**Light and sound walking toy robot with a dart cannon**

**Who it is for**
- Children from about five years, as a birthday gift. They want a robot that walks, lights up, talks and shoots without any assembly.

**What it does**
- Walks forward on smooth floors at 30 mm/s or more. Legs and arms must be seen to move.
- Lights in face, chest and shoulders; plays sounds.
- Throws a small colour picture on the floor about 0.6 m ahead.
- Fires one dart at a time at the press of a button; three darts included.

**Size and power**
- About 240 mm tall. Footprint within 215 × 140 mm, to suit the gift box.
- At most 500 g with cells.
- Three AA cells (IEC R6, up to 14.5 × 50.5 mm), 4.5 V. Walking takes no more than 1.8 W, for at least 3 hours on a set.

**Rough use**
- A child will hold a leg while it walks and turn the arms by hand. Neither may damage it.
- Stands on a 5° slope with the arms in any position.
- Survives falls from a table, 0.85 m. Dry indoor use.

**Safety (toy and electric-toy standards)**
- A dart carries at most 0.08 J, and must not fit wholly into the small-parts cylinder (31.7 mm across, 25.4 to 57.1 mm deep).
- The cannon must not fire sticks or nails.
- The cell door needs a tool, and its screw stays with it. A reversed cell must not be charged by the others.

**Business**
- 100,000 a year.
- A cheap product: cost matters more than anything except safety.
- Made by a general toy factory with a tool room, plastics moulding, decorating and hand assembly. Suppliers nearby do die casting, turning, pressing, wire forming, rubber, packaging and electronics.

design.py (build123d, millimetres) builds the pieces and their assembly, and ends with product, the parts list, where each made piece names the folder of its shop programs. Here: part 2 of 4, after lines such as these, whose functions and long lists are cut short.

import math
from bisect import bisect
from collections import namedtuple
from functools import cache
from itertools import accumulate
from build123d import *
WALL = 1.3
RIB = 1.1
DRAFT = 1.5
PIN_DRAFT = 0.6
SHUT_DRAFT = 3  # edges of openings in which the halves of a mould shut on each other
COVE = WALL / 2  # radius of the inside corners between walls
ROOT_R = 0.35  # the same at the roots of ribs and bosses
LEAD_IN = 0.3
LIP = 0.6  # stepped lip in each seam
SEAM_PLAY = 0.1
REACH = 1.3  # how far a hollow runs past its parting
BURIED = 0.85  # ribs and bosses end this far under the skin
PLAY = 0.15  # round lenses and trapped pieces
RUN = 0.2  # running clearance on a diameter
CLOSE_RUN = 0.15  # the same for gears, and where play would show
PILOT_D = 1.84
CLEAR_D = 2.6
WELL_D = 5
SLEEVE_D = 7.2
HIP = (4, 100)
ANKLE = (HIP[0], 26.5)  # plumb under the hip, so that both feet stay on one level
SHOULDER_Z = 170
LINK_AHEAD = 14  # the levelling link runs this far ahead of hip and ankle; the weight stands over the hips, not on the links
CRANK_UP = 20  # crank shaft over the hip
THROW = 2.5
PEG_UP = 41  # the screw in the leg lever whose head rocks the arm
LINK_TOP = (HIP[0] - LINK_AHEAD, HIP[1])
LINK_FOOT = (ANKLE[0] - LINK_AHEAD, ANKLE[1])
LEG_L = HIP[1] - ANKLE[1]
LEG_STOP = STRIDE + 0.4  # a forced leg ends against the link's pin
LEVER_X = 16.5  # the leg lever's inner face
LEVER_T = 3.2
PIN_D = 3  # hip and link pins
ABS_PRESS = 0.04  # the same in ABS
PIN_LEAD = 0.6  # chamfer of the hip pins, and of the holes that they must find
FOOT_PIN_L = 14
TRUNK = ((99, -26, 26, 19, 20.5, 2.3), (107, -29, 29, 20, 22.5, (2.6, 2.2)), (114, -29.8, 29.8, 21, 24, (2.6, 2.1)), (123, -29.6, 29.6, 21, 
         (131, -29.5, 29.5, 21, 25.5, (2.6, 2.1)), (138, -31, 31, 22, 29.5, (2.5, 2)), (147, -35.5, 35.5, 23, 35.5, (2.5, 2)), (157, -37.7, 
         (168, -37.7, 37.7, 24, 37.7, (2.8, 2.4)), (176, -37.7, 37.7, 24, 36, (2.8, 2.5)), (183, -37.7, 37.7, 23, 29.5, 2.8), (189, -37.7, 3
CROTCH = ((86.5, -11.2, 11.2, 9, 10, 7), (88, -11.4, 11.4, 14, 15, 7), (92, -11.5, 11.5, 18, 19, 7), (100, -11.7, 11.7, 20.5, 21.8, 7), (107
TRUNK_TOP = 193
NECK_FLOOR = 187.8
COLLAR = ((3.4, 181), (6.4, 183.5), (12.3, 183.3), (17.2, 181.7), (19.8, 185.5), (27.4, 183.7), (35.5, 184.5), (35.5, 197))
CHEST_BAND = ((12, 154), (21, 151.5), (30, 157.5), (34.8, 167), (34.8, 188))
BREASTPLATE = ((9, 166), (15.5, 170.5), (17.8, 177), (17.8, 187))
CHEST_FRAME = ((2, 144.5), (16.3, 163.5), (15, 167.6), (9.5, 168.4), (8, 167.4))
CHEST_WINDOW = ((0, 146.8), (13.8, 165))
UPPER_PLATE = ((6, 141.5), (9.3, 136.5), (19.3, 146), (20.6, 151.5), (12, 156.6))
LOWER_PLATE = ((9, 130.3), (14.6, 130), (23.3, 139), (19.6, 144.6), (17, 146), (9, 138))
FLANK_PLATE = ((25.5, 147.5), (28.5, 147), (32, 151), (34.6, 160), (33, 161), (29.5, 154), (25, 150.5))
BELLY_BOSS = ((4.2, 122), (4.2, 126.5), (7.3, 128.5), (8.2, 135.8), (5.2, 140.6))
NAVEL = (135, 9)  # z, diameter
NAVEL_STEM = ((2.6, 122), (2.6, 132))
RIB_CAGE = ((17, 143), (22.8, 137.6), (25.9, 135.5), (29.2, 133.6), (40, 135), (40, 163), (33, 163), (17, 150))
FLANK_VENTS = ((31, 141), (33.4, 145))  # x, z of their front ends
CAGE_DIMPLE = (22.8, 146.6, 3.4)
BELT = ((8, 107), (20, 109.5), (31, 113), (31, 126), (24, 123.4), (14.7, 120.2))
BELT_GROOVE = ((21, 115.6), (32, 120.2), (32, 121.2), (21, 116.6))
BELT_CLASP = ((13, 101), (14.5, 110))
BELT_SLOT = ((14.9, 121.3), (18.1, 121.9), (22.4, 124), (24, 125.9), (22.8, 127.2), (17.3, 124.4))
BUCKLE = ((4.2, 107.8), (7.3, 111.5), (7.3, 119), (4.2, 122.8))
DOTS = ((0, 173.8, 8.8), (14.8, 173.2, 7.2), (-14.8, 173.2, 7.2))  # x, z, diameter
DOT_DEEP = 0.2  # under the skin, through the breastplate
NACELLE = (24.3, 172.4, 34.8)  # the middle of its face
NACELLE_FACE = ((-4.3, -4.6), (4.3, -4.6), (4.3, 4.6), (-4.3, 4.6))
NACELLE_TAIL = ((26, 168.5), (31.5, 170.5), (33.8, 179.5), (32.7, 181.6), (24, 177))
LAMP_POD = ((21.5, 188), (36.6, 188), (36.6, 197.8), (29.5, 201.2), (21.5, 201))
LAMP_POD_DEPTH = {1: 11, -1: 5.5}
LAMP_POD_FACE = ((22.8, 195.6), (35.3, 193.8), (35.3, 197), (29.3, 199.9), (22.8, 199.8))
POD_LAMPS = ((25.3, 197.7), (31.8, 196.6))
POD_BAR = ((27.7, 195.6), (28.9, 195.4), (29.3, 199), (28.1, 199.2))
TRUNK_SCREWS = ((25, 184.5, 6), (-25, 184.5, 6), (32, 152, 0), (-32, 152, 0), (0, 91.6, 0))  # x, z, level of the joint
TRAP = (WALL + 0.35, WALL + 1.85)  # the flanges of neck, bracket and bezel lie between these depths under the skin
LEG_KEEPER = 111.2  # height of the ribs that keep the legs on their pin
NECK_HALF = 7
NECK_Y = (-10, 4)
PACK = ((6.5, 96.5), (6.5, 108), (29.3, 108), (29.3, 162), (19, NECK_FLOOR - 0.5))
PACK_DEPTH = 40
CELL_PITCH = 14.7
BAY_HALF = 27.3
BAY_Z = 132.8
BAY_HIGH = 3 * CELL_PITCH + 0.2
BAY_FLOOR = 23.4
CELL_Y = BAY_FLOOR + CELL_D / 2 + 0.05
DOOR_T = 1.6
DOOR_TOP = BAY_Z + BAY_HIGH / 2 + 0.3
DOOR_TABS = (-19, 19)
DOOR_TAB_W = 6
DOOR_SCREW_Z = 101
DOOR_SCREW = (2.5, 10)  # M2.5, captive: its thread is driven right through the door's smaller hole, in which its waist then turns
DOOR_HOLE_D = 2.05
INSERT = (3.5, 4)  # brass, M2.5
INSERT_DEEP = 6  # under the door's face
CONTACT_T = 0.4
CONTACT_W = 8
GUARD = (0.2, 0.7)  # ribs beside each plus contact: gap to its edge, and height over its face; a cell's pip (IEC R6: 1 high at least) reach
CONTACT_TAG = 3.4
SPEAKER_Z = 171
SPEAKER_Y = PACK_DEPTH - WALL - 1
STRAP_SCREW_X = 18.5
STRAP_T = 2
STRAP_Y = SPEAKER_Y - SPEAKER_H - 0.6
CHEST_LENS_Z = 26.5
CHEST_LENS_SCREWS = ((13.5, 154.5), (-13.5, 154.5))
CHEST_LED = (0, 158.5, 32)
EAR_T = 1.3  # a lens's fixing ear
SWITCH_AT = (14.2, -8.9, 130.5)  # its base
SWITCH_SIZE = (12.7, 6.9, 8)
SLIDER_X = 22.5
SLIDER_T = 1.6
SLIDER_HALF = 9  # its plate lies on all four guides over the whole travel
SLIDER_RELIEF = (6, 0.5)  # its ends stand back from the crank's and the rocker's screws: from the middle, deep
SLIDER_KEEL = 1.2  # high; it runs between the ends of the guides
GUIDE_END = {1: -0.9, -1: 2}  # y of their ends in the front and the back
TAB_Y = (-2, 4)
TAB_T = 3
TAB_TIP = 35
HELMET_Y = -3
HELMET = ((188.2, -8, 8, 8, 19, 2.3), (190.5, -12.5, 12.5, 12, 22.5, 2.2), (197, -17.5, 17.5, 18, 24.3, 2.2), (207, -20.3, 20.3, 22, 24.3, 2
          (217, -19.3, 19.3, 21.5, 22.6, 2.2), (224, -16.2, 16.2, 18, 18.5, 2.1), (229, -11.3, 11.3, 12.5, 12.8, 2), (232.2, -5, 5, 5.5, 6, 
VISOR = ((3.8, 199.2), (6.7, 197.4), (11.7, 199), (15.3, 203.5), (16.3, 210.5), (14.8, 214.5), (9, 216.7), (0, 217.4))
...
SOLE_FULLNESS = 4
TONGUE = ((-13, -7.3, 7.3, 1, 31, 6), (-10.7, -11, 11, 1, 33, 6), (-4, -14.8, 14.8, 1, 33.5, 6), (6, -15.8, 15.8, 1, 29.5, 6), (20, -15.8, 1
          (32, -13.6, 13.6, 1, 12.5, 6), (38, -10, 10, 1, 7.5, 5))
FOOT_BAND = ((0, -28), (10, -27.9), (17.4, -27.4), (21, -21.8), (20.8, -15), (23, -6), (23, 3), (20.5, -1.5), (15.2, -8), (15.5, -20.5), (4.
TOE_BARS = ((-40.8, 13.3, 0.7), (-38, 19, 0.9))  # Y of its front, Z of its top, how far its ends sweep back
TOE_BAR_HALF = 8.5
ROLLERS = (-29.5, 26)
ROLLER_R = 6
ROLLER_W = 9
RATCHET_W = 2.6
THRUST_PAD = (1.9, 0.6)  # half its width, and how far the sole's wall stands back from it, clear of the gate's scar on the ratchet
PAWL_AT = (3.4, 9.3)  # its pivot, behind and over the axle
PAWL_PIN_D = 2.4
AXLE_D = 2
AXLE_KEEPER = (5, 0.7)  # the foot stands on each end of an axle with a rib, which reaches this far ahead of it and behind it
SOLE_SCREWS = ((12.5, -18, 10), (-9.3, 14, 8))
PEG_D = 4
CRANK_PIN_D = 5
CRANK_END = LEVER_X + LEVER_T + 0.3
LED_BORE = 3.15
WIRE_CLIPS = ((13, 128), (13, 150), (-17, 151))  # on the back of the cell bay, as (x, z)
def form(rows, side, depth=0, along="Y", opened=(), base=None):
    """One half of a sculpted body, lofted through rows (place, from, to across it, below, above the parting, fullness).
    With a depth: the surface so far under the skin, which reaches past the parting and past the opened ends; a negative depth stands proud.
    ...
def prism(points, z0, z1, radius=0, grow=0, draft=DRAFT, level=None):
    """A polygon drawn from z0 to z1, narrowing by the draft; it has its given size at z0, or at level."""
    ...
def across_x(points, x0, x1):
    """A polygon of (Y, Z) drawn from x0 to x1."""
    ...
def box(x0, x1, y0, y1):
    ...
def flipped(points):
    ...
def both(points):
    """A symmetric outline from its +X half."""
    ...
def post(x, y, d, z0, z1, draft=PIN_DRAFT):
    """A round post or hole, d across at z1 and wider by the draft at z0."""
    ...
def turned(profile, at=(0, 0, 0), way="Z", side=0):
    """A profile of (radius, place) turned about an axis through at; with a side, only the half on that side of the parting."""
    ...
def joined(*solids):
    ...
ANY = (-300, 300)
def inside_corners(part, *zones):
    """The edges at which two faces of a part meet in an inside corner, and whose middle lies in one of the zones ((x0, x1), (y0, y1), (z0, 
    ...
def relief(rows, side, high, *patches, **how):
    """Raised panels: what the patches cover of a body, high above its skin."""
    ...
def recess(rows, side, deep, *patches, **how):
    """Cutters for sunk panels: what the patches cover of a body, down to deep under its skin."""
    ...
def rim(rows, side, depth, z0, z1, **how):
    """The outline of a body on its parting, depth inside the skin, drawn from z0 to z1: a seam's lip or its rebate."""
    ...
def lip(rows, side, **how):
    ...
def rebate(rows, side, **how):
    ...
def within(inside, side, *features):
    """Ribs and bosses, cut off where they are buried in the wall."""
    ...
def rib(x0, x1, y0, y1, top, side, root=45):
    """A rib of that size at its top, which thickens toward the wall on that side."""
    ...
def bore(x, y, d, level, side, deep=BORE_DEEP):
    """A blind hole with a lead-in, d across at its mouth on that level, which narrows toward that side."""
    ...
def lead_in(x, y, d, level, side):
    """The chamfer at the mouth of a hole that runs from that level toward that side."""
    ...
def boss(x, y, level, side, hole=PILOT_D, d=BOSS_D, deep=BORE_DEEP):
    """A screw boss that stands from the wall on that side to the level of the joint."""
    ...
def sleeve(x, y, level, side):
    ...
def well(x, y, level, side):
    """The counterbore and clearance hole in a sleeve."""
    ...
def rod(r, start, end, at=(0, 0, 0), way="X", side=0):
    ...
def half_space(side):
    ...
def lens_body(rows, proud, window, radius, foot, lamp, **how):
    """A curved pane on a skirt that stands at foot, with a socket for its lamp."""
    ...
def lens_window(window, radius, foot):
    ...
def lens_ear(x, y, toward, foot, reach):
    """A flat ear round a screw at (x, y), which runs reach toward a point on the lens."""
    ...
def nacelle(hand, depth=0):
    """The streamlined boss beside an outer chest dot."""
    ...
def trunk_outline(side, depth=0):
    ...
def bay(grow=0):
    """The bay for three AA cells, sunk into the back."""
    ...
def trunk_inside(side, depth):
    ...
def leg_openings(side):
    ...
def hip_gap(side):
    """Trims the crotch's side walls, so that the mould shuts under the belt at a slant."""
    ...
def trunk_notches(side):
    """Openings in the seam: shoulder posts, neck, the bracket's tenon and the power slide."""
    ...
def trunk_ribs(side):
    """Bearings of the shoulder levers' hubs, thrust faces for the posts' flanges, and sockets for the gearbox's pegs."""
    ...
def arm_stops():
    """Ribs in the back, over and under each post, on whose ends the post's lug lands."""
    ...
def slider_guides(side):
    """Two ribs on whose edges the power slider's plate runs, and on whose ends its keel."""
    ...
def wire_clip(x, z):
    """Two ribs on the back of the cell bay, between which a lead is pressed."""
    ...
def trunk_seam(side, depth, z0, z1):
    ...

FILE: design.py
def make_trunk_front():
    patch = lambda points, r=0.8, start=-1: prism(points, start, 45, r, draft=2, level=30)
    pair = lambda points, r=0.8, start=-1: [patch(points, r, start), patch(flipped(points), r, start)]
    sunk_pair = lambda points, r: [prism(p, 45, 2, r, draft=1, level=15) for p in (points, flipped(points))]
    x, y, z = SWITCH_AT
    long, wide, high = SWITCH_SIZE
    with BuildPart() as shell:
        add(form(TRUNK, 1))
        add(relief(TRUNK, 1, 0.35, *pair(RIB_CAGE)))
        add(relief(TRUNK, 1, 0.7, patch(both(CHEST_BAND), 3), patch(both(BELT))))
        add(recess(TRUNK, 1, -0.2, *sunk_pair(BELT_GROOVE, 0.4)), mode=Mode.SUBTRACT)
        add(relief(TRUNK, 1, 1.3, patch(both(BREASTPLATE)), *pair(LOWER_PLATE), *pair(FLANK_PLATE), patch(both(BELLY_BOSS)), patch(both(BELT_CLASP))))
        add(relief(TRUNK, 1, 1.9, patch(both(UPPER_PLATE)), patch(both(BUCKLE)), post(0, *NAVEL, 10, 36, 2), *pair(NACELLE_TAIL, 1.5)))
        add(relief(TRUNK, 1, 1.7, patch(both(NAVEL_STEM))))
        add(relief(TRUNK, 1, 2.5, patch(both(CHEST_FRAME), 1.5), patch(both(COLLAR))))
        add(trunk_outline(1), mode=Mode.INTERSECT)
        add([form(CROTCH, 1), prism(LAMP_POD, 0, LAMP_POD_DEPTH[1], 2.5), nacelle(1), nacelle(-1)])
        add(recess(TRUNK, 1, DOT_DEEP, *(post(u, v, d, 45, 30, 3) for u, v, d in DOTS), *sunk_pair(BELT_SLOT, 0.8),
                   *(post(hand * CAGE_DIMPLE[0], *CAGE_DIMPLE[1:], 45, 20, 1) for hand in (1, -1)),
                   *(vent for u, v in FLANK_VENTS for vent in sunk_pair(((u, v), (u + 5, v + 1.5), (u + 5, v + 3.1), (u, v + 1.6)), 0.6))), mode=Mode.SUBTRACT)
        add([*(prism([(hand * (NACELLE[0] + u), NACELLE[1] + v) for u, v in NACELLE_FACE], 38, NACELLE[2] - 0.6, 2.6, -0.8) for hand in (1, -1)),
             prism(LAMP_POD_FACE, 13, LAMP_POD_DEPTH[1] - 0.6, 0.8)], mode=Mode.SUBTRACT)
        add([*(post(u, v, 3.2, LAMP_POD_DEPTH[1] - 1, LAMP_POD_DEPTH[1] + 0.1) - post(u, v, 1.3, 13, LAMP_POD_DEPTH[1] - 0.4) for u, v in POD_LAMPS),
             prism(POD_BAR, LAMP_POD_DEPTH[1] - 1, LAMP_POD_DEPTH[1] - 0.1, 0.3)])
        add([trunk_inside(1, WALL), hip_gap(1)], mode=Mode.SUBTRACT)
        add(trunk_seam(1, WALL / 2 - SEAM_PLAY / 2, -0.5, LIP + SEAM_PLAY), mode=Mode.SUBTRACT)
        pocket = rib(x - WALL, x + high - 1, z - long / 2 - WALL, z + long / 2 + WALL, -y - wide / 2, 1).cut(  # takes the switch
            prism(box(x, x + high + 2, z - long / 2, z + long / 2), 0, -y + wide / 2, grow=0.05, draft=PIN_DRAFT, level=-y + wide / 2),
            prism(box(x - 3, x + high, z - long / 2 + 0.7, z + long / 2 - 0.7), 0, 46, draft=PIN_DRAFT, level=-y))
        add(within(trunk_inside(1, BURIED), 1, *trunk_ribs(1), pocket, *slider_guides(1),
                   *(boss(*screw, 1) for screw in TRUNK_SCREWS),
                   *(boss(u, v, CHEST_LENS_Z + EAR_T, 1) for u, v in CHEST_LENS_SCREWS)))
        add([*leg_openings(1), *trunk_notches(1), lens_window(both(CHEST_WINDOW), 1.5, CHEST_LENS_Z)], mode=Mode.SUBTRACT)
    return shell.part


def door_slots():
    """Windows under the rim for the door's tabs, open to the inside."""
    top = BAY_Z + BAY_HIGH / 2
    return [prism(box(x - DOOR_TAB_W / 2 - 0.3, x + DOOR_TAB_W / 2 + 0.3, top - 0.1, top + 3.4), -20, DOOR_T - PACK_DEPTH - 0.1, draft=SHUT_DRAFT, level=DOOR_T - PACK_DEPTH) for x in DOOR_TABS]


# Cell contacts: hand of the bay's end, heights of the cells that it touches
CONTACTS = {"plus": (1, (-1,)), "minus": (-1, (1,)), "upper bridge": (1, (1, 0)), "lower bridge": (-1, (0, -1))}
# Guards along the free edges of the plus contacts: hand of the bay's end, height of the cell, over or under it
CELL_GUARDS = ((1, 1, 1), (-1, 0, 1), (1, -1, 1), (1, -1, -1))


def contact_height(name):
    cells = CONTACTS[name][1]
    return BAY_Z + CELL_PITCH * sum(cells) / len(cells)


def cell_guard(hand, row, up):
    """A rib that holds a reversed cell's flat end off the plus contact."""
    gap, high = GUARD
    face, edge = BAY_HALF - CONTACT_T - high, BAY_Z + row * CELL_PITCH + up * (CONTACT_W / 2 + gap)
    plan = box(*sorted((hand * face, hand * (BAY_HALF + WALL / 2))), *sorted((edge, edge + up * RIB)))
    return prism(plan, 0.5 - BAY_FLOOR, -BAY_FLOOR - CONTACT_DEEP, draft=PIN_DRAFT, level=-CELL_Y)


def make_trunk_back():
    back, z = -PACK_DEPTH, SWITCH_AT[2]
    with BuildPart() as shell:
        add(form(TRUNK, -1))
        add(relief(TRUNK, -1, 0.35, *(prism(p, 1, -45, 0.8, draft=2, level=-30) for p in (RIB_CAGE, flipped(RIB_CAGE)))))
        to_crotch = box(-10.5, 10.5, CROTCH[-1][0] - 1.5, CROTCH[-1][0] + 1)  # leaves no slit under the belt
        add(relief(TRUNK, -1, 0.7, *(prism(p, 1, -45, 0.8, draft=2, level=-30) for p in (both(BELT), to_crotch))))
        add(trunk_outline(-1), mode=Mode.INTERSECT)
        add(trunk_seam(-1, WALL / 2 + SEAM_PLAY / 2, -0.5, LIP))
        add(leg_openings(-1), mode=Mode.SUBTRACT)
        add([form(CROTCH, -1), prism(LAMP_POD, 0, -LAMP_POD_DEPTH[-1], 2.5), prism(both(PACK), 0, back, 2.5, draft=PIN_DRAFT)])
        add(prism(box(-35, 35, 94, DOOR_TOP), back - 1, back + DOOR_T, draft=0), mode=Mode.SUBTRACT)
        add([trunk_inside(-1, WALL), bay(), hip_gap(-1)], mode=Mode.SUBTRACT)
        fillet(inside_corners(shell.part, (ANY, (DOOR_TOP + 0.5, TRUNK_TOP), (back, -BAY_FLOOR - 1))), COVE)  # all round the pack, and on behind the bay
        fillet(inside_corners(shell.part, ((-7, 7), (PACK[0][1], PACK[1][1] + 2), (back + DOOR_T + 1, back + DOOR_T + WALL + 0.1))), ROOT_R)  # round the door's screw
        seat = turned(((12, back + 1), (15.4, back + 1), (15.3, 2.4 - SPEAKER_Y), (14.2, 2.4 - SPEAKER_Y), (14.1, -SPEAKER_Y), (12, -SPEAKER_Y)), (0, SPEAKER_Z, 0))
        add(within(trunk_inside(-1, BURIED), -1, *trunk_ribs(-1), *arm_stops(), seat,
                   *(sleeve(*screw, -1) for screw in TRUNK_SCREWS),
                   *(boss(hand * STRAP_SCREW_X, SPEAKER_Z, -STRAP_Y, -1) for hand in (1, -1)),
                   post(0, DOOR_SCREW_Z, SLEEVE_D, back, back + INSERT_DEEP + 1), post(0, DOOR_SCREW_Z, INSERT[0] + 3.6, back, back + DOOR_SCREW[1] + 2.5),
                   *(rib(*sorted((hand * CRANK_END, hand * 32)), LEG_KEEPER, LEG_KEEPER + WALL, -0.4, -1) for hand in (1, -1)),  # keep the legs on their pin
                   rib(SLIDER_X - 0.35 - WALL, SLIDER_X - 0.35, z - 3.5, z + 3.5, -SWITCH_AT[1] - SWITCH_SIZE[1] / 2 - 0.05, -1), *slider_guides(-1)))
        add([prism(box(-16, 16, BAY_Z + k * CELL_PITCH / 2 - 0.8, BAY_Z + k * CELL_PITCH / 2 + 0.8), 0.5 - BAY_FLOOR, -BAY_FLOOR - 3.5) for k in (1, -1)])
        near = lambda middle, reach: (middle - reach, middle + reach)
        on_bay, up_to_seam = (-BAY_FLOOR - 0.1, WALL + 0.1 - BAY_FLOOR), (1 - BAY_FLOOR, -1)
        roots = (((-1, SLIDER_X + 0.5), (BAY_Z - CELL_PITCH - 4, DOOR_TOP - 2), on_bay),  # what stands on the bay's floor
                 ((CRANK_END - 2, 28.6), near(LEG_KEEPER + WALL / 2, 1.3), up_to_seam),
                 *(((SLIDER_X + 0.5, 30), near(z + up * 6, 1.5), up_to_seam) for up in (1, -1)),  # the slider's guides
                 ((11, 12.5), near(SPEAKER_Z, 1), (back, -SPEAKER_Y)),
                 ((15.6, BEARING_RIB_X + 0.4), near(SHOULDER_Z, 11), (back, -15)),  # the strap's bosses and the bearing ribs
                 ((31, 34.2), near(SHOULDER_Z, 11), (-15, -3.5)))  # the thrust faces
        fillet(inside_corners(shell.part, *(((hand * x0, hand * x1), ys, zs) for (x0, x1), ys, zs in roots for hand in (1, -1))), ROOT_R)
        add([solid for clip in WIRE_CLIPS for solid in wire_clip(*clip)])
        add([cell_guard(*guard) for guard in CELL_GUARDS])
        add([*trunk_notches(-1), *door_slots(), *(well(*screw, -1) for screw in TRUNK_SCREWS),
             post(0, DOOR_SCREW_Z, WELL_D, back, back + INSERT_DEEP), bore(0, DOOR_SCREW_Z, INSERT[0], back + INSERT_DEEP, 1, INSERT[1] + 1.2)], mode=Mode.SUBTRACT)
        add([prism(box(*sorted((hand * BAY_HALF, hand * (BAY_HALF - 1))), contact_height(name) - CONTACT_TAG / 2 - 0.1, contact_height(name) + CONTACT_TAG / 2 + 0.1), -BAY_FLOOR - 0.5, -BAY_FLOOR + 3, draft=0)
             for name, (hand, _) in CONTACTS.items()], mode=Mode.SUBTRACT)
        with BuildSketch(Plane.XY.offset(back)):  # sound holes
            with Locations((0, SPEAKER_Z)):
                Circle(1.25)
                for ring, count in ((4.6, 6), (9.2, 12)):
                    with PolarLocations(ring, count):
                        Circle(1.25)
        extrude(amount=WALL + 0.5, mode=Mode.SUBTRACT)
    return shell.part


def make_battery_door():
    """Z = 0 is its inner face."""
    top, edge = BAY_Z + BAY_HIGH / 2, [(x, min(y, DOOR_TOP + 0.3)) for x, y in PACK[:4]]
    with BuildPart() as door:
        add(prism(both(edge), 0, -DOOR_T, 2, -0.5))
        for x in DOOR_TABS:
            add(prism(box(x - DOOR_TAB_W / 2, x + DOOR_TAB_W / 2, top - 2.6, top + 2.6), 0, 1.3, 0.5))
        add([prism(box(-15, 15, BAY_Z + k * CELL_PITCH / 2 - 0.8, BAY_Z + k * CELL_PITCH / 2 + 0.8), -0.5, 3.5) for k in (1, -1)])
        with Locations((0, DOOR_SCREW_Z)):
            Hole(DOOR_HOLE_D / 2)
    return door.part


def make_chest_lens():
    with BuildPart() as lens:
        add(lens_body(TRUNK, 2.2, both(CHEST_WINDOW), 1.5, CHEST_LENS_Z, CHEST_LED))
        fillet(inside_corners(lens.part, (ANY, (CHEST_WINDOW[0][1], CHEST_LED[1] - LED_BORE / 2), ANY), (ANY, (CHEST_LED[1] + LED_BORE / 2, 170), ANY)), COVE)
        add([lens_ear(x, y, (0, y + 10), CHEST_LENS_Z, 6.7) for x, y in CHEST_LENS_SCREWS])
        fillet(inside_corners(lens.part, *(((hand * LED_BORE * 0.7, hand * 20), ANY, ANY) for hand in (1, -1))), ROOT_R)
    return lens.part


def make_speaker_strap():
    """Z = 0 lies on its bosses; its two feet press the speaker's rim."""
    with BuildPart() as strap:
        add(prism(box(-STRAP_SCREW_X - 3, STRAP_SCREW_X + 3, -3.2, 3.2), 0, STRAP_T, 3))
        add([prism(box(*sorted((hand * 12.2, hand * 13.8)), -2.5, 2.5), 0.5, STRAP_Y + 1.1 - SPEAKER_Y, 0.4) for hand in (1, -1)])
        with Locations((STRAP_SCREW_X, 0), (-STRAP_SCREW_X, 0)):
            Hole(CLEAR_D / 2)
    return strap.part


def slider_reliefs():
    """Steps with a ramp in the slider's inner face."""
    start, deep = SLIDER_RELIEF
    return [prism(box(-20, 20, *sorted((up * start, up * 2 * SLIDER_HALF))), -deep, deep, draft=45, level=deep) for up in (1, -1)]


def make_power_slider():
    """X backward, Y up from the tab's middle, Z outward; the fork takes the switch's lever."""
    with BuildPart() as slider:
        add(prism(box(SWITCH_AT[1] - 0.6, TAB_Y[1] + 2.5, -SLIDER_HALF, SLIDER_HALF), 0, SLIDER_T, 1))
        add(prism(box(GUIDE_END[1] + PLAY, GUIDE_END[-1] - PLAY, -SLIDER_HALF, SLIDER_HALF), 0, SLIDER_T + SLIDER_KEEL))
        add(slider_reliefs(), mode=Mode.SUBTRACT)
        add(prism(box(SWITCH_AT[1] - 3, SWITCH_AT[1] + 1.7, -2.05, 2.05), -1, 3, draft=0), mode=Mode.SUBTRACT)
        add(prism(box(*TAB_Y, -TAB_T / 2, TAB_T / 2), SLIDER_T - 0.5, TAB_TIP - SLIDER_X, 0.6, draft=PIN_DRAFT))
    return slider.part


# ================================================================ head
def neck(side, depth=0):
    """The square neck, whose flange the trunk's halves trap."""
    reach = side * (max(-side * (y - HELMET_Y) for y in NECK_Y) - depth)
    return prism(box(-NECK_HALF + depth, NECK_HALF - depth, NECK_FLOOR - TRAP[1] - depth, 191 + depth), -side * REACH * bool(depth), reach, draft=PIN_DRAFT, level=0)


@cache
def helmet_inside(side, depth):
    ears = [turned(((0, hand * 14), (7.3 - depth, hand * 14), (7 - depth, hand * (21.6 - depth)), (0, hand * (22.6 - depth))), (0, EAR_Z, 0), "X") for hand in (1, -1)]
    return joined(form(HELMET, side, depth), neck(side, depth), *ears)


def helmet_skin(side):
    flange = prism(box(-NECK_HALF - 2, NECK_HALF + 2, NECK_FLOOR - TRAP[1], NECK_FLOOR - TRAP[0]), 0, side * 4.5, draft=PIN_DRAFT)
    crest = relief(HELMET, side, 1.7, prism(both(CREST), -side, side * 30, 2, draft=4, level=side * 10))
    return [form(HELMET, side), neck(side), flange, *crest, *(turned([(r, hand * s) for r, s in EAR], (0, EAR_Z, 0), "X", side) for hand in (1, -1))]


def make_helmet_front():
    with BuildPart() as shell:
        add(helmet_skin(1))
        add(relief(HELMET, 1, 0.8, prism(both(VISOR), 2, 30, 4, 1.9, 2, 18)))
        add(relief(HELMET, 1, 2.6, prism(both(CHIN), -1, 32, 1.5, draft=1, level=24)))
        add(recess(HELMET, 1, -2, prism(both(CHIN_VENT), 32, 18, 0.5, level=26)), mode=Mode.SUBTRACT)
        add(recess(HELMET, 1, -1.2, prism(both(BROW_LAMP), 30, 3, 2, level=15)), mode=Mode.SUBTRACT)
        add([helmet_inside(1, WALL), rebate(HELMET, 1)], mode=Mode.SUBTRACT)
        add(within(helmet_inside(1, BURIED), 1, *(boss(x, y, VISOR_Z + EAR_T, 1) for x, y in HELMET_SCREWS)))
        add(lens_window(both(VISOR), 4, VISOR_Z), mode=Mode.SUBTRACT)
    return shell.part


def make_helmet_back():
    with BuildPart() as shell:
        add(helmet_skin(-1))
        add(lip(HELMET, -1))
        add(helmet_inside(-1, WALL), mode=Mode.SUBTRACT)
        add(within(helmet_inside(-1, BURIED), -1, *(sleeve(x, y, VISOR_Z, -1) for x, y in HELMET_SCREWS)))
        add([well(x, y, VISOR_Z, -1) for x, y in HELMET_SCREWS], mode=Mode.SUBTRACT)
    return shell.part


def make_visor():
    with BuildPart() as visor:
        add(lens_body(HELMET, 0.4, both(VISOR), 4, VISOR_Z, VISOR_LED))
        add([lens_ear(x, y, VISOR_LED[:2], VISOR_Z, reach) for (x, y), reach in zip(HELMET_SCREWS, (5.2, 5.7))])
    return visor.part


# ================================================================ arms
def dome_pocket(grow=0):
    floor = prism(box(DOME_X - 0.2 - grow, 70, -30, 30), 0, 25, draft=PIN_DRAFT)
    return rod(DOME_R + 0.25 + grow, 50, 68, (0, -DOME_DROP, 0)) & (floor + floor.mirror(Plane.XY))


@cache
def shoulder_inside(side, depth):
    pocket_wall = prism(box(DOME_X - KEY_WALL + WALL - depth, 70, -DOME_DROP - DOME_R - depth, DOME_R + depth - DOME_DROP), side * 30, -side * 2, 0, 0.2, PIN_DRAFT, 0)
    return form(SHOULDER, side, depth, along="X") - pocket_wall


def arm_key(x0, x1, grow=0):
    """The long eight-sided key of the upper arm, along X. Its slanted sides draw out of the moulds of both arm and shoulder, which part ARM_LEAN apart."""
    high, long = (size + grow for size in ARM_KEY)
    flat = high * math.tan(math.radians(ARM_LEAN))
    tip = high - (long - flat) * math.tan(math.radians(ARM_LEAN + 1))
    corners = both(((high, -flat), (high, flat)))
    return across_x(((tip, -long), *corners[:2], (tip, long), (-tip, long), *corners[2:], (-tip, -long)), x0, x1)


def shoulder_notches():
    """The bore of the post, and the seat of the upper arm's key."""
    bore_r = JOURNAL_R - 2
    return [turned(((0, POST_END - 1), (POST_BORE, POST_END - 1), (POST_BORE, POST_FLANGE[0] + 2), (bore_r, POST_FLANGE[0] + 2.2), (bore_r, 43), (0, 43)), way="X"),
            arm_key(DOME_X - KEY_WALL - 1, DOME_X + 1, 0.04).rotate(Axis.X, -ARM_LEAN).translate((0, -DOME_DROP, 0)), dome_pocket()]

def shoulder_half(side):
    patch = lambda points, r=1, grow=0: prism(points, -side, side * 30, r, grow, 2, side * 15)
    plain_seam = lambda more: prism(box(30, 41.5 + more, -30, 30), -3, 3, draft=0)  # the wall that carries the post has no lip
    x0, x1, r = POST_FLANGE
    with BuildPart() as shell:
        add(form(SHOULDER, side, along="X"))
        add(relief(SHOULDER, side, 1.0, patch(SHOULDER_RIDGE), patch(SHOULDER_HEEL), along="X"))
        add(relief(SHOULDER, side, 0.6, patch(SHOULDER_BAND, 0.5), along="X"))
        if side > 0:
            add(relief(SHOULDER, 1, 1.5, prism(SHOULDER_WINDOW, 8, 30, 4, 1.6, 2, 20), along="X"))
        add(turned(((0, POST_END), (SPIGOT_R - LEAD_IN, POST_END), (SPIGOT_R, POST_END + LEAD_IN), (SPIGOT_R, POST_STEP), (POST_R, POST_STEP), (POST_R, x0), (r, x0 + 0.1), (r, x1 - 0.1),
                    (JOURNAL_R, x1), (JOURNAL_R, 39.5), (0, 39.5)), way="X", side=side))
        if side > 0:
            add(prism(box(x0 + 0.1, x1 - 0.1, -STOP_LUG[1], STOP_LUG[1]), JOURNAL_R - 1, STOP_LUG[0], draft=PIN_DRAFT, level=r))
        if side < 0:
            add(lip(SHOULDER, -1, along="X") - dome_pocket(KEY_WALL + 0.3) - plain_seam(0.2))
        add(shoulder_inside(side, WALL), mode=Mode.SUBTRACT)
        add(within(shoulder_inside(side, BURIED), side, rib(39, 40.6, -r - 1, r + 1, 0, side)))  # backs the post
        if side > 0:
            add(rebate(SHOULDER, 1, along="X") - dome_pocket(KEY_WALL + 0.1) - plain_seam(0), mode=Mode.SUBTRACT)
            add(within(shoulder_inside(1, BURIED), 1, *(boss(x, y, level + EAR_T * bool(level), 1) for x, y, level in SHOULDER_SCREWS)))
            add(lens_window(SHOULDER_WINDOW, 3, SHOULDER_LENS_Z), mode=Mode.SUBTRACT)
        else:
            add(within(shoulder_inside(-1, BURIED), -1, *(sleeve(*screw, -1) for screw in SHOULDER_SCREWS)))
            add([well(*screw, -1) for screw in SHOULDER_SCREWS], mode=Mode.SUBTRACT)
        add(shoulder_notches(), mode=Mode.SUBTRACT)
    return shell.part


def mirrored(piece, plane):
    with BuildPart() as twin:
        add(piece.mirror(plane))
    return twin.part


@cache
def make_shoulder_front_left():
    return shoulder_half(1)


@cache
def make_shoulder_back_left():
    return shoulder_half(-1)


def make_shoulder_front_right():
    return mirrored(make_shoulder_front_left(), Plane.YZ)


def make_shoulder_back_right():
    return mirrored(make_shoulder_back_left(), Plane.YZ)


@cache
def make_shoulder_lens_left():
    x, y, _ = SHOULDER_SCREWS[0]
    with BuildPart() as lens:
        add(lens_body(SHOULDER, 1.1, SHOULDER_WINDOW, 3, SHOULDER_LENS_Z, SHOULDER_LED, along="X"))
        add(relief(SHOULDER, 1, 1.6, *(prism(box(43.6, 49.2 + v / 3.5, v - 1.7, v + 1.7), 30, 12, 1.2, draft=-1, level=22) - form(SHOULDER, 1, -0.5, along="X") for v in LENS_BARS), along="X"))
        add(lens_ear(x, y, (x - 0.7, 0), SHOULDER_LENS_Z, 6.6))
    return lens.part


def make_shoulder_lens_right():
    return mirrored(make_shoulder_lens_left(), Plane.YZ)


@cache
def upper_arm_inside(side, depth):
    return joined(form(DOME, side, depth, along="X"), form(UPPER_ARM, side, depth, opened=("start",)))


def upper_arm_notches(side):
    """The way for the lamp's leads, and the cross hole for the forearm's boss."""
    across = box(60, 86, -ELBOW_PIN - ELBOW_KEY[1] / 2 - 0.1, -ELBOW_PIN + ELBOW_KEY[1] / 2 + 0.1)
    return [arm_key(DOME_X - 5, DOME_X + 3, -2.6), prism(across, -side, side * (ELBOW_KEY[0] / 2 + 0.1), draft=0)]


def upper_arm_half(side):
    """Two pegs of half B press into half A, and its two blades keep the lamp's leads in the bottom of half A, clear of the cross hole."""
    inner = DOME_X - KEY_WALL - 0.25
    with BuildPart() as shell:
        add([form(DOME, side, along="X"), form(UPPER_ARM, side)])
        add(arm_key(inner - 0.5, DOME_X + 1) & half_space(side))
        add(turned(((0, inner - 1.5), (ARM_KEY[0] + 2, inner - 1.4), (ARM_KEY[0] + 2, inner - 0.1), (0, inner)), way="X", side=side))
        add(upper_arm_inside(side, ARM_WALL), mode=Mode.SUBTRACT)
        add(within(upper_arm_inside(side, BURIED), side, *(post(x, y, ARM_PEG_D + 2.2, side * 20, 0) for x, y in ARM_PEGS)))
        add(upper_arm_notches(side), mode=Mode.SUBTRACT)
        if side > 0:
            add([solid for x, y in ARM_PEGS for solid in (post(x, y, ARM_PEG_D, -1, 3.3, 0), lead_in(x, y, ARM_PEG_D, 0, 1))], mode=Mode.SUBTRACT)
        else:
            r = (ARM_PEG_D + ABS_PRESS) / 2
            add([turned(((0, -0.5), (r, -0.5), (r, 2.7), (r - LEAD_IN, 3), (0, 3)), (x, y, 0)) for x, y in ARM_PEGS])
            blades = [(-ELBOW_PIN + way * (ELBOW_KEY[1] / 2 + 0.9), half) for way, half in ((1, 4.4), (-1, 3.2))]
            add(within(upper_arm_inside(-1, BURIED), -1, *(rib(ELBOW_X - half, ELBOW_X + half, y - 0.5, y + 0.5, ELBOW_KEY[0] / 2 + 0.2, -1, 12) for y, half in blades)))
    return shell.part


def make_upper_arm_a():
    """The left arm's front half, and the right arm's back half."""
    return upper_arm_half(1)


def make_upper_arm_b():
    return upper_arm_half(-1)


def forearm_frame(at, pitch):
    tip = math.radians(pitch)
    return Plane(at, x_dir=(0, -math.sin(tip), math.cos(tip)), z_dir=(1, 0, 0)).location


def upper_arm_frame(hand):
    lean = math.radians(ARM_LEAN)
    return Plane((0, 0, SHOULDER_Z - DOME_DROP), x_dir=(hand, 0, 0), z_dir=(0, -hand * math.cos(lean), hand * math.sin(lean))).location


def elbow(at, pitch):
    """Where the upper arm's cross hole lies in a forearm, and how far the upper arm lies off the forearm's parting."""
    hand = 1 if at[0] > 0 else -1
    return (forearm_frame(at, pitch).inverse() * upper_arm_frame(hand) * Pos(ELBOW_X, -ELBOW_PIN, 0)).position


def elbow_socket(at, pitch, side):
    spot, inner = elbow(at, pitch), -1 if at[0] > 0 else 1
    deep = lambda more, lean: [max(ELBOW_R + more + s * spot.Z + lean * (s == inner), 3) for s in (-1, 1)]
    r, full = ELBOW_DEEP + PLAY + 0.25, tuple(3 + 0.4 * max(s * spot.Z, 0) for s in (-1, 1))
    rows = ((ELBOW_PIN - 32.3, -r + 1, r - 1, *deep(-0.5, 0), full), (-3, -r, r, *deep(0.3, 0), full), (6, -r, r, *deep(0.4, 0.3), full), (22, -r - 1.1, r + 1.1, *deep(0.4, 7), full))
    return along_upper_arm(form(rows, side, base=-2), at, pitch)


def along_upper_arm(solid, at, pitch):
    """From the cross hole, with Y up the upper arm, into a forearm."""
    spot = elbow(at, pitch)
    return solid.rotate(Axis.Z, -ARM_LEAN - pitch - 90).translate((spot.X, spot.Y, 0))


def elbow_boss(at, pitch, level, side):
    """A rectangular boss through the upper arm, on a cross of ribs that carries its torque into the shell and on which the upper arm rests."""
    section, nose = box(-ELBOW_KEY[0] / 2, ELBOW_KEY[0] / 2, -ELBOW_KEY[1] / 2, ELBOW_KEY[1] / 2), level + side * 1.2
    key = prism(section, side * 30, nose, 0.8, draft=PIN_DRAFT, level=side * ELBOW_R) + prism(section, nose + side * 0.1, level, 0.8, -0.2, 25)
    seat = elbow(at, pitch).Z + side * (ELBOW_R + 0.05)
    cross = [rib(-WALL / 2, WALL / 2, -ELBOW_RIB, 6, seat, side, 29), rib(-ELBOW_RIB, ELBOW_RIB, -2 * WALL, -WALL, seat + side * 0.2, side, 28)]
    return along_upper_arm(key + cross - bore(0, 0, PILOT_D, level, side, 13), at, pitch)


def forearm_screws(at, pitch, second, inner):
    """Both go in from the inner side; the first one's boss passes through the upper arm."""
    spot = elbow(at, pitch)
    return ((spot.X, spot.Y, spot.Z + inner * (ELBOW_R + 0.2)), second)


@cache
def barrel_inside(side, depth):
    return form(BARREL, side, depth)


def strip_parts(side, play=0):
    """The black strip's bar, head and keel on one side of the seam."""
    plan = across_x([(y, side * (z + 1.2 * play)) for y, z in ((STRIP_PLAN[0][0], -3), *STRIP_PLAN, (STRIP_PLAN[-1][0], -3))], 10, 25)
    bar, head, keel = (prism(points, -side * 2 * bool(play), side * (half + play), 0.4, play, 1, 0) for points, half in ((STRIP, 5), (STRIP_HEAD, 5), (STRIP_KEEL, 1)))
    return [bar & plan, head & plan, keel]


def barrel_notches(side):
    return [elbow_socket(BARREL_AT, BARREL_PITCH, side), rod(BEZEL_R + PLAY, BARREL_END - TRAP[1], BARREL_END + 2, way="Y"), rod(8, BARREL_END - 8, BARREL_END - 2.5, way="Y"),
            *strip_parts(side, PLAY)]


def barrel_half(side):
    patch = lambda points, r=1: prism(points, -side, side * 30, r, draft=2, level=side * 15)
    screws = forearm_screws(BARREL_AT, BARREL_PITCH, BARREL_SCREW, 1)
    with BuildPart() as shell:
        add(form(BARREL, side))
        add(relief(BARREL, side, 0.7, patch(BARREL_CUFF), patch(BARREL_RING, 0.5)))
        add(relief(BARREL, side, 1.2, patch(BARREL_SADDLE), patch(BARREL_STUD)))
        add(relief(BARREL, side, 1.8, Plane.YZ * prism([(y, side * z) for y, z in BARREL_RIDGE[side]], 12, 24, 1, draft=0)))
        add(relief(BARREL, side, 2.0, prism(BARREL_STUD, side * 10, side * 22, 1, -2.2, 6, side * 18)))
        if side > 0:
            add(lip(BARREL, 1))
        add(barrel_inside(side, WALL), mode=Mode.SUBTRACT)
        if side < 0:
            add(rebate(BARREL, -1), mode=Mode.SUBTRACT)
        add(within(barrel_inside(side, BURIED), side, rib(-18, 18, BARREL_END - TRAP[1] - 0.2 - RIB, BARREL_END - TRAP[1] - 0.2, side * 1.2, side)))  # backs the bezel's flange
        add(barrel_notches(side), mode=Mode.SUBTRACT)
        if side > 0:
            add(within(barrel_inside(1, BURIED), 1, *(sleeve(*screw, 1) for screw in screws)))
            add([well(*screw, 1) for screw in screws], mode=Mode.SUBTRACT)
        else:
            add(within(barrel_inside(-1, BURIED), -1, elbow_boss(BARREL_AT, BARREL_PITCH, screws[0][2], -1), boss(*screws[1], -1)))
    return shell.part


def make_barrel_inner():
    return barrel_half(1)


def make_barrel_outer():
    return barrel_half(-1)


def make_barrel_strip():
    with BuildPart() as strip:
        for side in (1, -1):
            add([*strip_parts(side), prism(STRIP_FOOT, 0, side * 3.4, 0.4, draft=1)])
    return strip.part


def make_bezel():
    """Z = 0 is the barrel's end."""
    with BuildPart() as bezel:
        with BuildSketch(Plane.XZ):
            Polygon((9.1, -TRAP[1]), (11.7, -TRAP[1]), (11.6, -TRAP[0]), (BEZEL_R, -TRAP[0]), (BEZEL_R - 0.1, 1.2), (9.8, 2.4), (9, 2.4), (6, 4.2), (5.5, 6), (HAND_LENS_R + 0.5, 6),
                    (HAND_LENS_R, 5.2), (HAND_LENS_R, OBJECTIVE[0]), (6, OBJECTIVE[0]), (8.9, 0.4), align=None)
        revolve(axis=Axis.Z)
        with BuildSketch(Plane.XZ) as fin:
            Polygon((5.6, 3.6), (9.4, 1.6), (9.3, 3.3), (5.6, 5.1), align=None)
        one = extrude(amount=0.5, both=True, mode=Mode.PRIVATE)
        with PolarLocations(0, 18):
            add(one)
        add([prism(box(*sorted((hand * 9.3, hand * 11)), -1.1, 1.1), 0.5 - TRAP[1], -TRAP[1] - 1.6) for hand in (1, -1)])  # keys
        add(prism(box(-2, 2, SLIDE_FLAT + 0.1, 6.6), OBJECTIVE[0] + 0.3, 1))  # clocks the lens
    return bezel.part


def flatted(r, flat):
    """A disc with a flat toward +Y."""
    with BuildSketch(mode=Mode.PRIVATE) as disc:
        Circle(r)
        with Locations((0, flat)):
            Rectangle(2 * r, r, align=(Align.CENTER, Align.MIN), mode=Mode.SUBTRACT)
    return disc.sketch.face()


def make_hand_lens():
    """The projector's plano-convex objective, glued into the bezel from behind; its skirt holds the slide at the focus."""
    back, vertex, radius = OBJECTIVE
    r = HAND_LENS_R - 0.05
    edge = vertex - radius + math.sqrt(radius ** 2 - r ** 2)
    with BuildPart() as lens:
        with BuildSketch(Plane.XZ):
            with BuildLine():
                Polyline((0, vertex), (0, 1), (r, 1), (r, edge))
                TangentArc((0, vertex), (r, edge), tangent=(1, 0))
            make_face()
        revolve(axis=Axis.Z)
        extrude(flatted(SLIDE_R + 0.7, SLIDE_FLAT).translate((0, 0, 1)), amount=back - 1)
        extrude(flatted(SLIDE_R, SLIDE_FLAT - 0.1).translate((0, 0, SLIDE_Z)), amount=1 - SLIDE_Z, taper=-PIN_DRAFT / 1.2)
        add(post(0, 0, 5, SLIDE_Z, back), mode=Mode.SUBTRACT)
    return lens.part


def make_slide():
    with BuildPart() as film:
        extrude(flatted(*SLIDE_FILM), amount=SLIDE_T)
    return film.part


def make_slide_holder():
    """A cup that is glued over the lens's skirt, with the slide on its floor and the lamp behind."""
    floor = SLIDE_Z - SLIDE_T
    with BuildPart() as cup:
        add([post(0, 0, 2 * SLIDE_R + 2.4, floor + SLIDE_CUP, floor - 1.3), post(0, 0, 5.6, floor - 1, SLIDE_LAMP + 1)])
        extrude(flatted(SLIDE_R + 0.05, SLIDE_FLAT - 0.05).translate((0, 0, floor)), amount=SLIDE_CUP, taper=-1.5, mode=Mode.SUBTRACT)
        add(bore(0, 0, LED_BORE, SLIDE_LAMP + 1, 1, 6), mode=Mode.SUBTRACT)
    return cup.part


@cache
def forearm_inside(side, depth):
    return joined(form(FOREARM, side, depth), form(FIST, side, depth, opened=("start",)))


def pod_land():
    """The level of the flat on the back of the hand that takes the pod's boss."""
    return FIST[1][4] + 0.6


def forearm_half(side):
    patch = lambda points, r=1: prism(points, -side, side * 30, r, draft=2, level=side * 12)
    screws = forearm_screws(FOREARM_AT, FOREARM_PITCH, FOREARM_SCREW, -1)
    with BuildPart() as shell:
        add([form(FOREARM, side), form(FIST, side)])
        add(relief(FOREARM, side, 0.7, patch(FOREARM_GUARD), *([patch(FOREARM_CUFF)] if side < 0 else [patch([(x, min(y, 31)) for x, y in FOREARM_CUFF[:4]] + [(-24, 28)])])))
        add(relief(FOREARM, side, 1.2, patch(FOREARM_PLATE)))
        if side < 0:
            add(form(THUMB, -1))
            add(recess(FIST, -1, 0.35, *(prism(box(x - 0.5, x + 0.5, 66, 84), -24, -1.5, draft=PIN_DRAFT, level=-1.5) for x in FINGER_GAPS)), mode=Mode.SUBTRACT)
            add(lip(FOREARM, -1) - prism(box(-30, 30, 52, 70), -3, 3, draft=0))
        add(forearm_inside(side, WALL), mode=Mode.SUBTRACT)
        if side > 0:
            add(rebate(FOREARM, 1) - prism(box(-30, 30, 52.2, 70), -3, 3, draft=0), mode=Mode.SUBTRACT)
            add(post(*POD_SCREW, 7, pod_land() - 3.2, pod_land()))
            add(post(*POD_SCREW, CLEAR_D, 0, 10, 0), mode=Mode.SUBTRACT)
            add(within(forearm_inside(1, BURIED), 1, prism(ELBOW_HEEL, 20, LIP + 0.2, draft=PIN_DRAFT, level=0)))
        add(elbow_socket(FOREARM_AT, FOREARM_PITCH, side), mode=Mode.SUBTRACT)
        if side < 0:
            add(within(forearm_inside(-1, BURIED), -1, *(sleeve(*screw, -1) for screw in screws)))
            add([well(*screw, -1) for screw in screws], mode=Mode.SUBTRACT)
        else:
            add(within(forearm_inside(1, BURIED), 1, elbow_boss(FOREARM_AT, FOREARM_PITCH, screws[0][2], 1), boss(*screws[1], 1)))
    return shell.part


def make_forearm_inner():
    return forearm_half(-1)


def make_forearm_outer():
    return forearm_half(1)


def pod_saddle(gap):
    """The forearm and the back of the hand, on which the pod sits."""
    return [form(FOREARM, 1, -gap, base=-0.3), form(FIST, 1, -gap, base=-0.5)]


def make_arm_pod():
    end = POD[-1][0]
    with BuildPart() as pod:
        add(form(POD, 1))
        add(relief(POD, 1, 0.8, prism(POD_PANEL, 8, 28, 1, draft=2, level=20)))
        add(relief(POD, 1, 0.6, across_x(POD_CHEEK, -20, 20)))
        add([turned(((0, end - 1), (2.3, end - 1), (2.2, end + 1.2), (1.8, end + 1.3), (1.7, end + 3.5), (1.3, end + 4), (0, end + 4)), (x, 0, POD_BARREL_Z), "Y") for x in POD_BARRELS])
        add(form(POD, 1, WALL), mode=Mode.SUBTRACT)
        add([*pod_saddle(0.25), prism(box(-20, 20, 30, 90), -3, POD_BASE, draft=0)], mode=Mode.SUBTRACT)
        add(within(form(POD, 1, BURIED), 1, boss(*POD_SCREW, pod_land(), 1)))
    return pod.part


def make_shoulder_lever_left():
    """X backward, Y up from the shoulder's axis, Z outward. Its slot takes the head of the leg lever's screw; its hub turns in the trunk and grips the arm's O-ring."""
    x, y = HIP[0], HIP[1] + PEG_UP - SHOULDER_Z
    end, r = HUB_END - POST_END, POST_R + RUN / 2
    behind, over, tip_r = SHOULDER_LEVER_TIP
    with BuildPart() as lever:
        with BuildSketch():
            with BuildLine():
                CenterArc((0, 0), HUB_R + 1.3, 0, 360)
                CenterArc((x + behind, y + over), tip_r, 0, 360)
            make_hull()
        extrude(amount=SHOULDER_LEVER_T)
        add([post(0, 0, 2 * HUB_R + 2, 1, BEARING_RIB_X - 0.25 - POST_END), post(0, 0, 2 * HUB_R, 1, end)])
        add(turned(((0, SHOULDER_LEVER_T), (r, SHOULDER_LEVER_T), (r, end - 1), (r + 0.4, end), (0, end))), mode=Mode.SUBTRACT)
        with BuildSketch():
            Circle(SPIGOT_R + RUN / 2)
            with Locations((x, y - 0.3)):
                SlotCenterToCenter(2.6, PEG_D + RUN, rotation=math.degrees(math.atan2(y, x)))
        extrude(amount=end, mode=Mode.SUBTRACT)
    return lever.part


def make_shoulder_lever_right():
    return mirrored(make_shoulder_lever_left(), Plane.XY)


# ================================================================ legs
def cap(at, r, face, side, depth=0):
    """A round cap at knee or ankle, or the hollow depth inside it."""
    if depth:
        return post(*at, 2 * (r - depth - 0.3), -side * REACH, side * (face - depth - 1), DRAFT)
    profile = ((0, 0), (r + 0.5, 0), (r - 0.1, face - 2.2), (r - 1.6, face - 0.4), (0.62 * r, face), (0.56 * r, face - 1), (0.44 * r, face - 1), (0.4 * r, face - 0.5), (0, face - 0.3))
    return turned([(u, side * v) for u, v in profile], (*at, 0))


@cache
def leg_inside(side, depth):
    return joined(form(THIGH, side, depth, opened=("start", "end")), form(SHIN, side, depth, opened=("start",)),
                  cap(KNEE, KNEE_R, KNEE_FACE[side], side, depth), cap(ANKLE_CAP, ANKLE_R, ANKLE_FACE[side], side, depth))


def heel_notch(side):
    """Room for the foot between the ankle caps."""
    return prism(box(8.5, 36, 5, ANKLE_CAP[1] + 4.5), -side * 2, side * (ANKLE_FACE[side] - CAP_T), draft=SHUT_DRAFT, level=side * 16)


def leg_seam(side, depth, z0, z1):
    """Along the front and the back of thigh and shin."""
    keep = lambda *limits: prism(box(*limits), -3, 3, draft=0)
    grow = WALL / 2 - depth
    return [rim(THIGH, side, depth, z0, z1, opened=("start", "end")) & keep(-30, 30, 80 - grow, 100 + grow),
            rim(SHIN, side, depth, z0, z1, opened=("start",)) & keep(-30, 35, 41 - grow, 57 + grow)]


LEVER_SEAT = LEVER_X - LEG_X


def leg_screws():
    return ((*LEVER_SCREW, LEVER_SEAT), *SHIN_SCREWS)


def ankle_stud(side):
    """The foot pivots on it, and runs against its shoulder."""
    shoulder = FOOT_X - LEG_X + side * STUD_SHOULDER[1]
    profile = ((0, -STUD_L), (STUD_D / 2 - 0.4, -STUD_L), (STUD_D / 2, 0.4 - STUD_L), (STUD_D / 2, 1), (0, 1))
    stud = turned([(r, side * z) for r, z in profile], (*ANKLE, shoulder)) + post(*ANKLE, STUD_SHOULDER[0], side * 45, shoulder)
    return stud - bore(*ANKLE, 2, shoulder - side * STUD_L, side)


def stride_slot(grow, z0, z1):
    """The link's pin passes through it, and its ends stop the leg."""
    half = LINK_AHEAD * math.sin(math.radians(LEG_STOP)) + PIN_D / 2
    return prism(box(LINK_TOP[0] - 1.6, LINK_TOP[0] + 1.8, LINK_TOP[1] - half, LINK_TOP[1] + half), z0, z1, 1.5 + grow, grow, PIN_DRAFT, -12)


def link_guide(side):
    """A rib against each face of the link; the inner one is a fork."""
    x, face = LINK_TOP[0], side * (LINK_T / 2 + 0.25)
    if side > 0:
        return rib(x - 9, x + 3, LINK_GUIDE, LINK_GUIDE + WALL, face, 1)
    gap = prism(box(x - LINK_NECK / 2 - 0.25, x + LINK_NECK / 2 + 0.35, LINK_GUIDE - 2, LINK_GUIDE + 3), 3, face, draft=3, level=face)
    return rib(x - 4.2, x + 4.2, LINK_GUIDE, LINK_GUIDE + WALL, 1.5, -1) - gap


def leg_half(side):
    patch = lambda points, r=1: prism(points, -side, side * 32, r, draft=2, level=side * 15)
    vent = lambda x0, x1, y, high, fall=0: prism(((x0, y - high / 2), (x1, y - fall - high / 2), (x1, y - fall + high / 2), (x0, y + high / 2)), side * 32, side * 5, 0.7, level=side * 17)
    with BuildPart() as shell:
        add([form(THIGH, side), form(SHIN, side), cap(KNEE, KNEE_R, KNEE_FACE[side], side), cap(ANKLE_CAP, ANKLE_R, ANKLE_FACE[side], side)])
        add(relief(THIGH, side, 0.6, patch(THIGH_PLATE), opened=("end",)))
        add(relief(SHIN, side, 0.5, patch(SHIN_BAND)))
        add(relief(SHIN, side, 1.4, patch(CALF_PAD, 2.5)))
        add(recess(SHIN, side, -0.7, *(vent(*v, 2.6, CALF_VENT_FALL) for v in CALF_VENTS)), mode=Mode.SUBTRACT)
        if side > 0:
            add(relief(THIGH, 1, 1.2, patch(THIGH_RIDGE)))
            add(relief(THIGH, 1, 1.9, patch(THIGH_PAD)))
            add(recess(THIGH, 1, -1, *(vent(-7, 1.8, y, 1.8) for y in THIGH_VENTS)), mode=Mode.SUBTRACT)
        else:
            add(leg_seam(-1, WALL / 2 + SEAM_PLAY / 2, -0.5, LIP))
        add(leg_inside(side, WALL), mode=Mode.SUBTRACT)
        add([prism(HEM, side * 32, -side * 2, 5, draft=1, level=0) - post(*ANKLE_CAP, 2 * ANKLE_R + 1, -40, 40, 0), heel_notch(side),
             prism(box(-25, 25, THIGH[-1][0] - 0.05, 120), side * 32, -side * 2, draft=DRAFT + 0.3, level=0)], mode=Mode.SUBTRACT)
        if side > 0:
            add(leg_seam(1, WALL / 2 - SEAM_PLAY / 2, -0.5, LIP + SEAM_PLAY), mode=Mode.SUBTRACT)
            add(within(leg_inside(1, BURIED), 1, ankle_stud(1), link_guide(1), boss(*HIP, LEVER_SEAT + LEVER_T, 1, PIN_D + CLOSE_RUN + 0.2, 6, 22),
                       boss(*LEVER_SCREW, LEVER_SEAT + LEVER_T, 1), *(boss(*screw, 1) for screw in SHIN_SCREWS)))
        else:
            peg = turned(((0, -1), (LEVER_PEG_D / 2, -1), (LEVER_PEG_D / 2, LEVER_T), (LEVER_PEG_D / 2 - 0.4, LEVER_T + 0.4), (0, LEVER_T + 0.4)), (*LEVER_PEG, LEVER_SEAT))
            beside_link = -LINK_T / 2 - 0.8
            stop = stride_slot(WALL, -20, beside_link) + rib(LINK_TOP[0] - 8, LINK_TOP[0] - 0.5, LINK_TOP[1] + 2.6, LINK_TOP[1] + 5, beside_link - 0.2, -1, 20)
            add(within(leg_inside(-1, BURIED), -1, ankle_stud(-1), link_guide(-1), post(*HIP, 6, -20, LEVER_SEAT), stop,
                       peg + post(*LEVER_PEG, 6.6, -20, LEVER_SEAT) - post(*LEVER_PEG, 1.8, 0, -20), *(sleeve(*screw, -1) for screw in leg_screws())))
            add([*(well(*screw, -1) for screw in leg_screws()), post(*HIP, PIN_D + CLOSE_RUN, -20, 0, 0), post(*HIP, PIN_D, -16, -THIGH[-2][3] + 0.2, 40),
                 stride_slot(0, 0, -12), stride_slot(0, -20, -12), prism(THIGH_SCOOP, -18, 2, draft=12, level=-7.5)], mode=Mode.SUBTRACT)
            x, y, _ = SHIN_SCREWS[0]
            add(prism(box(x - 6, x, y - 1.8, y + 1.8), -20, -8.3, 1, level=-8.3), mode=Mode.SUBTRACT)  # the front well runs out toward the seam
    return shell.part


@cache
def make_leg_outer_left():
    return leg_half(1)


@cache
def make_leg_inner_left():
    return leg_half(-1)


def make_leg_outer_right():
    return mirrored(make_leg_outer_left(), Plane.XY)


def make_leg_inner_right():
    return mirrored(make_leg_inner_left(), Plane.XY)


LEVER = ((-8, -31.5), (0.2, -31.5), (4, -12), (4.8, 0), (4, 6), (6, CRANK_UP - 5), (6, CRANK_UP + 5), (3.3, PEG_UP + 3.3), (-3.3, PEG_UP + 3.3), (-5.8, CRANK_UP + 5), (-10.3, 4), (-9.2, -4))

def make_leg_lever():
    """X backward, Y up from the hip, Z to the left: holes for the leg's peg and screw, hip bore, crank slot, and the pilot of the screw that rocks the arm."""
    with BuildPart() as lever:
        with BuildSketch():
            Polygon(*LEVER, align=None)
            fillet(vertices(), 2.5)
            for (x, y), d in ((LEVER_PEG, LEVER_PEG_D + 0.1), (LEVER_SCREW, CLEAR_D + 0.2), (HIP, PIN_D + CLOSE_RUN), ((HIP[0], HIP[1] + PEG_UP), PILOT_D)):
                with Locations((x - HIP[0], y - HIP[1])):
                    Circle(d / 2, mode=Mode.SUBTRACT)
            with Locations((0, CRANK_UP)):
                SlotCenterToCenter(2 * THROW + 0.6, CRANK_PIN_D + RUN, rotation=90, mode=Mode.SUBTRACT)
        extrude(amount=LEVER_T)
        chamfer([edge for face in faces().filter_by(Plane.XY) for wire in face.inner_wires() for edge in wire.edges()], LEAD_IN)
    return lever.part


def make_foot_link():
    """X backward, Y up from its lower eye. With the leg it makes a parallelogram that keeps the sole level; its belly passes behind the shin's screw."""
    neck, top = LINK_NECK / 2, LINK_GUIDE - LINK_FOOT[1] - 3
    with BuildPart() as link:
        with BuildSketch():
            Polygon((0, 0), (2.1, -2.2), (9.8, 6), (9.8, 29), (neck, top), (neck, LEG_L), (-neck, LEG_L), (-neck, top), (1.9, 29), (1.9, 8), align=None)
            with Locations((0, 0), (0, LEG_L)):
                Circle(3.15)
        extrude(amount=LINK_T / 2, both=True, taper=1)
        r, half = (PIN_D + CLOSE_RUN) / 2, LINK_T / 2
        add([turned(((0, -half), (r + lead, -half), (r, lead - half), (r, half - lead), (r + lead, half), (0, half)), (0, y, 0)) for y, lead in ((0, LEAD_IN), (LEG_L, PIN_LEAD + 0.2))], mode=Mode.SUBTRACT)
    return link.part


# ================================================================ feet
SOLE = tuple((*row[:5], SOLE_FULLNESS) for row in FOOT)
AXLE_Z = ROLLER_R - FOOT_Z
ROLLER_HALF = ROLLER_W / 2 + RATCHET_W  # over its hub
LINK_X = FOOT_X - LEG_X  # off the foot's middle; a slot on each side lets one sole serve both feet


@cache
@cache
def foot_inside(depth):
    return joined(form(FOOT, 1, depth), form(TONGUE, 1, depth, base=-REACH - 0.3))


def stud_seat(hand):
    """The bore and the thrust face for a leg's stud; a side core forms them."""
    r, face, wide = (STUD_D + RUN) / 2, STUD_SHOULDER[1] - 0.2, STUD_SHOULDER[0] / 2 + 0.4
    profile = ((0, face - 4), (r, face - 4), (r, face - LEAD_IN), (r + LEAD_IN, face), (wide, face), (wide + 0.5, 60), (0, 60))
    return turned([(u, hand * v) for u, v in profile], (0, ANKLE[0], ANKLE[1] - FOOT_Z), "X")


def foot_pin_hole(hand):
    """Through the sole's lugs; a side core forms each half."""
    r, mouth = (PIN_D - ABS_PRESS) / 2, LINK_X + LINK_T / 2 + 0.25 + RIB
    profile = ((0, 0), (r, 0), (r, mouth - LEAD_IN), (r + LEAD_IN + 0.2, mouth + 0.2), (r + 1.5, 60), (0, 60))
    return turned([(u, hand * v) for u, v in profile], (0, LINK_FOOT[0], LINK_FOOT[1] - FOOT_Z), "X")


def foot_seam(depth, z0, z1):
    """The lip or its rebate, round the toe and the instep."""
    return rim(FOOT, 1, depth, z0, z1) & prism(box(-30, 30, -50, 4 - depth * 2), -3, 3, draft=0)


def link_slot():
    half = LINK_X + LINK_T / 2 + 0.5
    return prism(box(-half, half, LINK_FOOT[0] - 0.3, LINK_FOOT[0] + 12.5), 22, 40, draft=PIN_DRAFT, level=30)


def toe_bar(front, top, sweep):
    y = front + 2.4
    with BuildPart() as bar:
        with BuildSketch(Plane.XY.offset(top - 7)):
            SlotArc(Edge.make_three_point_arc((-TOE_BAR_HALF, y + sweep), (0, y), (TOE_BAR_HALF, y + sweep)), 5)
        extrude(amount=7, taper=1)
        fillet(faces().sort_by(Axis.Z)[-1].edges(), 1.1)
    return bar.part


def make_foot():
    sides = lambda x0, y0, y1, end, thick=RIB: [rib(*sorted((hand * x0, hand * (x0 + thick))), y0, y1, end, 1) for hand in (1, -1)]
    keeper, pivot_z, pin_z = ROLLER_HALF + 0.5, AXLE_Z + PAWL_AT[1], ANKLE[1] - FOOT_Z
    with BuildPart() as foot:
        add([form(FOOT, 1), form(TONGUE, 1)])
        add(relief(FOOT, 1, 0.5, prism(both(FOOT_BAND), 3, 35, 0.5, level=22)))
        add([toe_bar(*bar) for bar in TOE_BARS])
        add([foot_inside(WALL), foot_seam(WALL / 2 - SEAM_PLAY / 2, -0.5, LIP + SEAM_PLAY)], mode=Mode.SUBTRACT)
        keepers = [keep for y in ROLLERS for keep in (  # ribs keep axle and pawl in their slots, and stop the pawl's lift
            *sides(keeper, y - AXLE_KEEPER[0], y + AXLE_KEEPER[1], AXLE_Z + AXLE_D / 2 + 0.1), *sides(keeper, y - 1, y + PAWL_AT[0] + 1, pivot_z + PAWL_PIN_D / 2 + 0.25),
            rib(ROLLER_W / 2 + 0.6, keeper + 0.2, y - 4.6, y - 3.3, AXLE_Z + pawl_stop(), 1))]
        add(within(foot_inside(BURIED), 1, *keepers, *(boss(*screw, 1) for screw in SOLE_SCREWS),
                   *sides(STUD_SHOULDER[1] - STUD_L + 0.3, ANKLE[0] - 4, ANKLE[0] + 4, pin_z - 4, 3),  # back the studs' bores
                   *sides(FOOT_PIN_L / 2 + 0.3, LINK_FOOT[0] - 2.5, LINK_FOOT[0] + 1, pin_z - 1.5)))  # keep the link's pin in its lugs
        add([link_slot(), stud_seat(1), stud_seat(-1)], mode=Mode.SUBTRACT)
    return foot.part


def roller_window(y, z0, z1, grow=0):
    return prism(box(-ROLLER_HALF - 0.2, ROLLER_HALF + 0.2 + THRUST_PAD[1], y - ROLLER_R - 0.4, y + ROLLER_R + 0.4), z1, z0, grow=grow, draft=PIN_DRAFT, level=AXLE_Z)
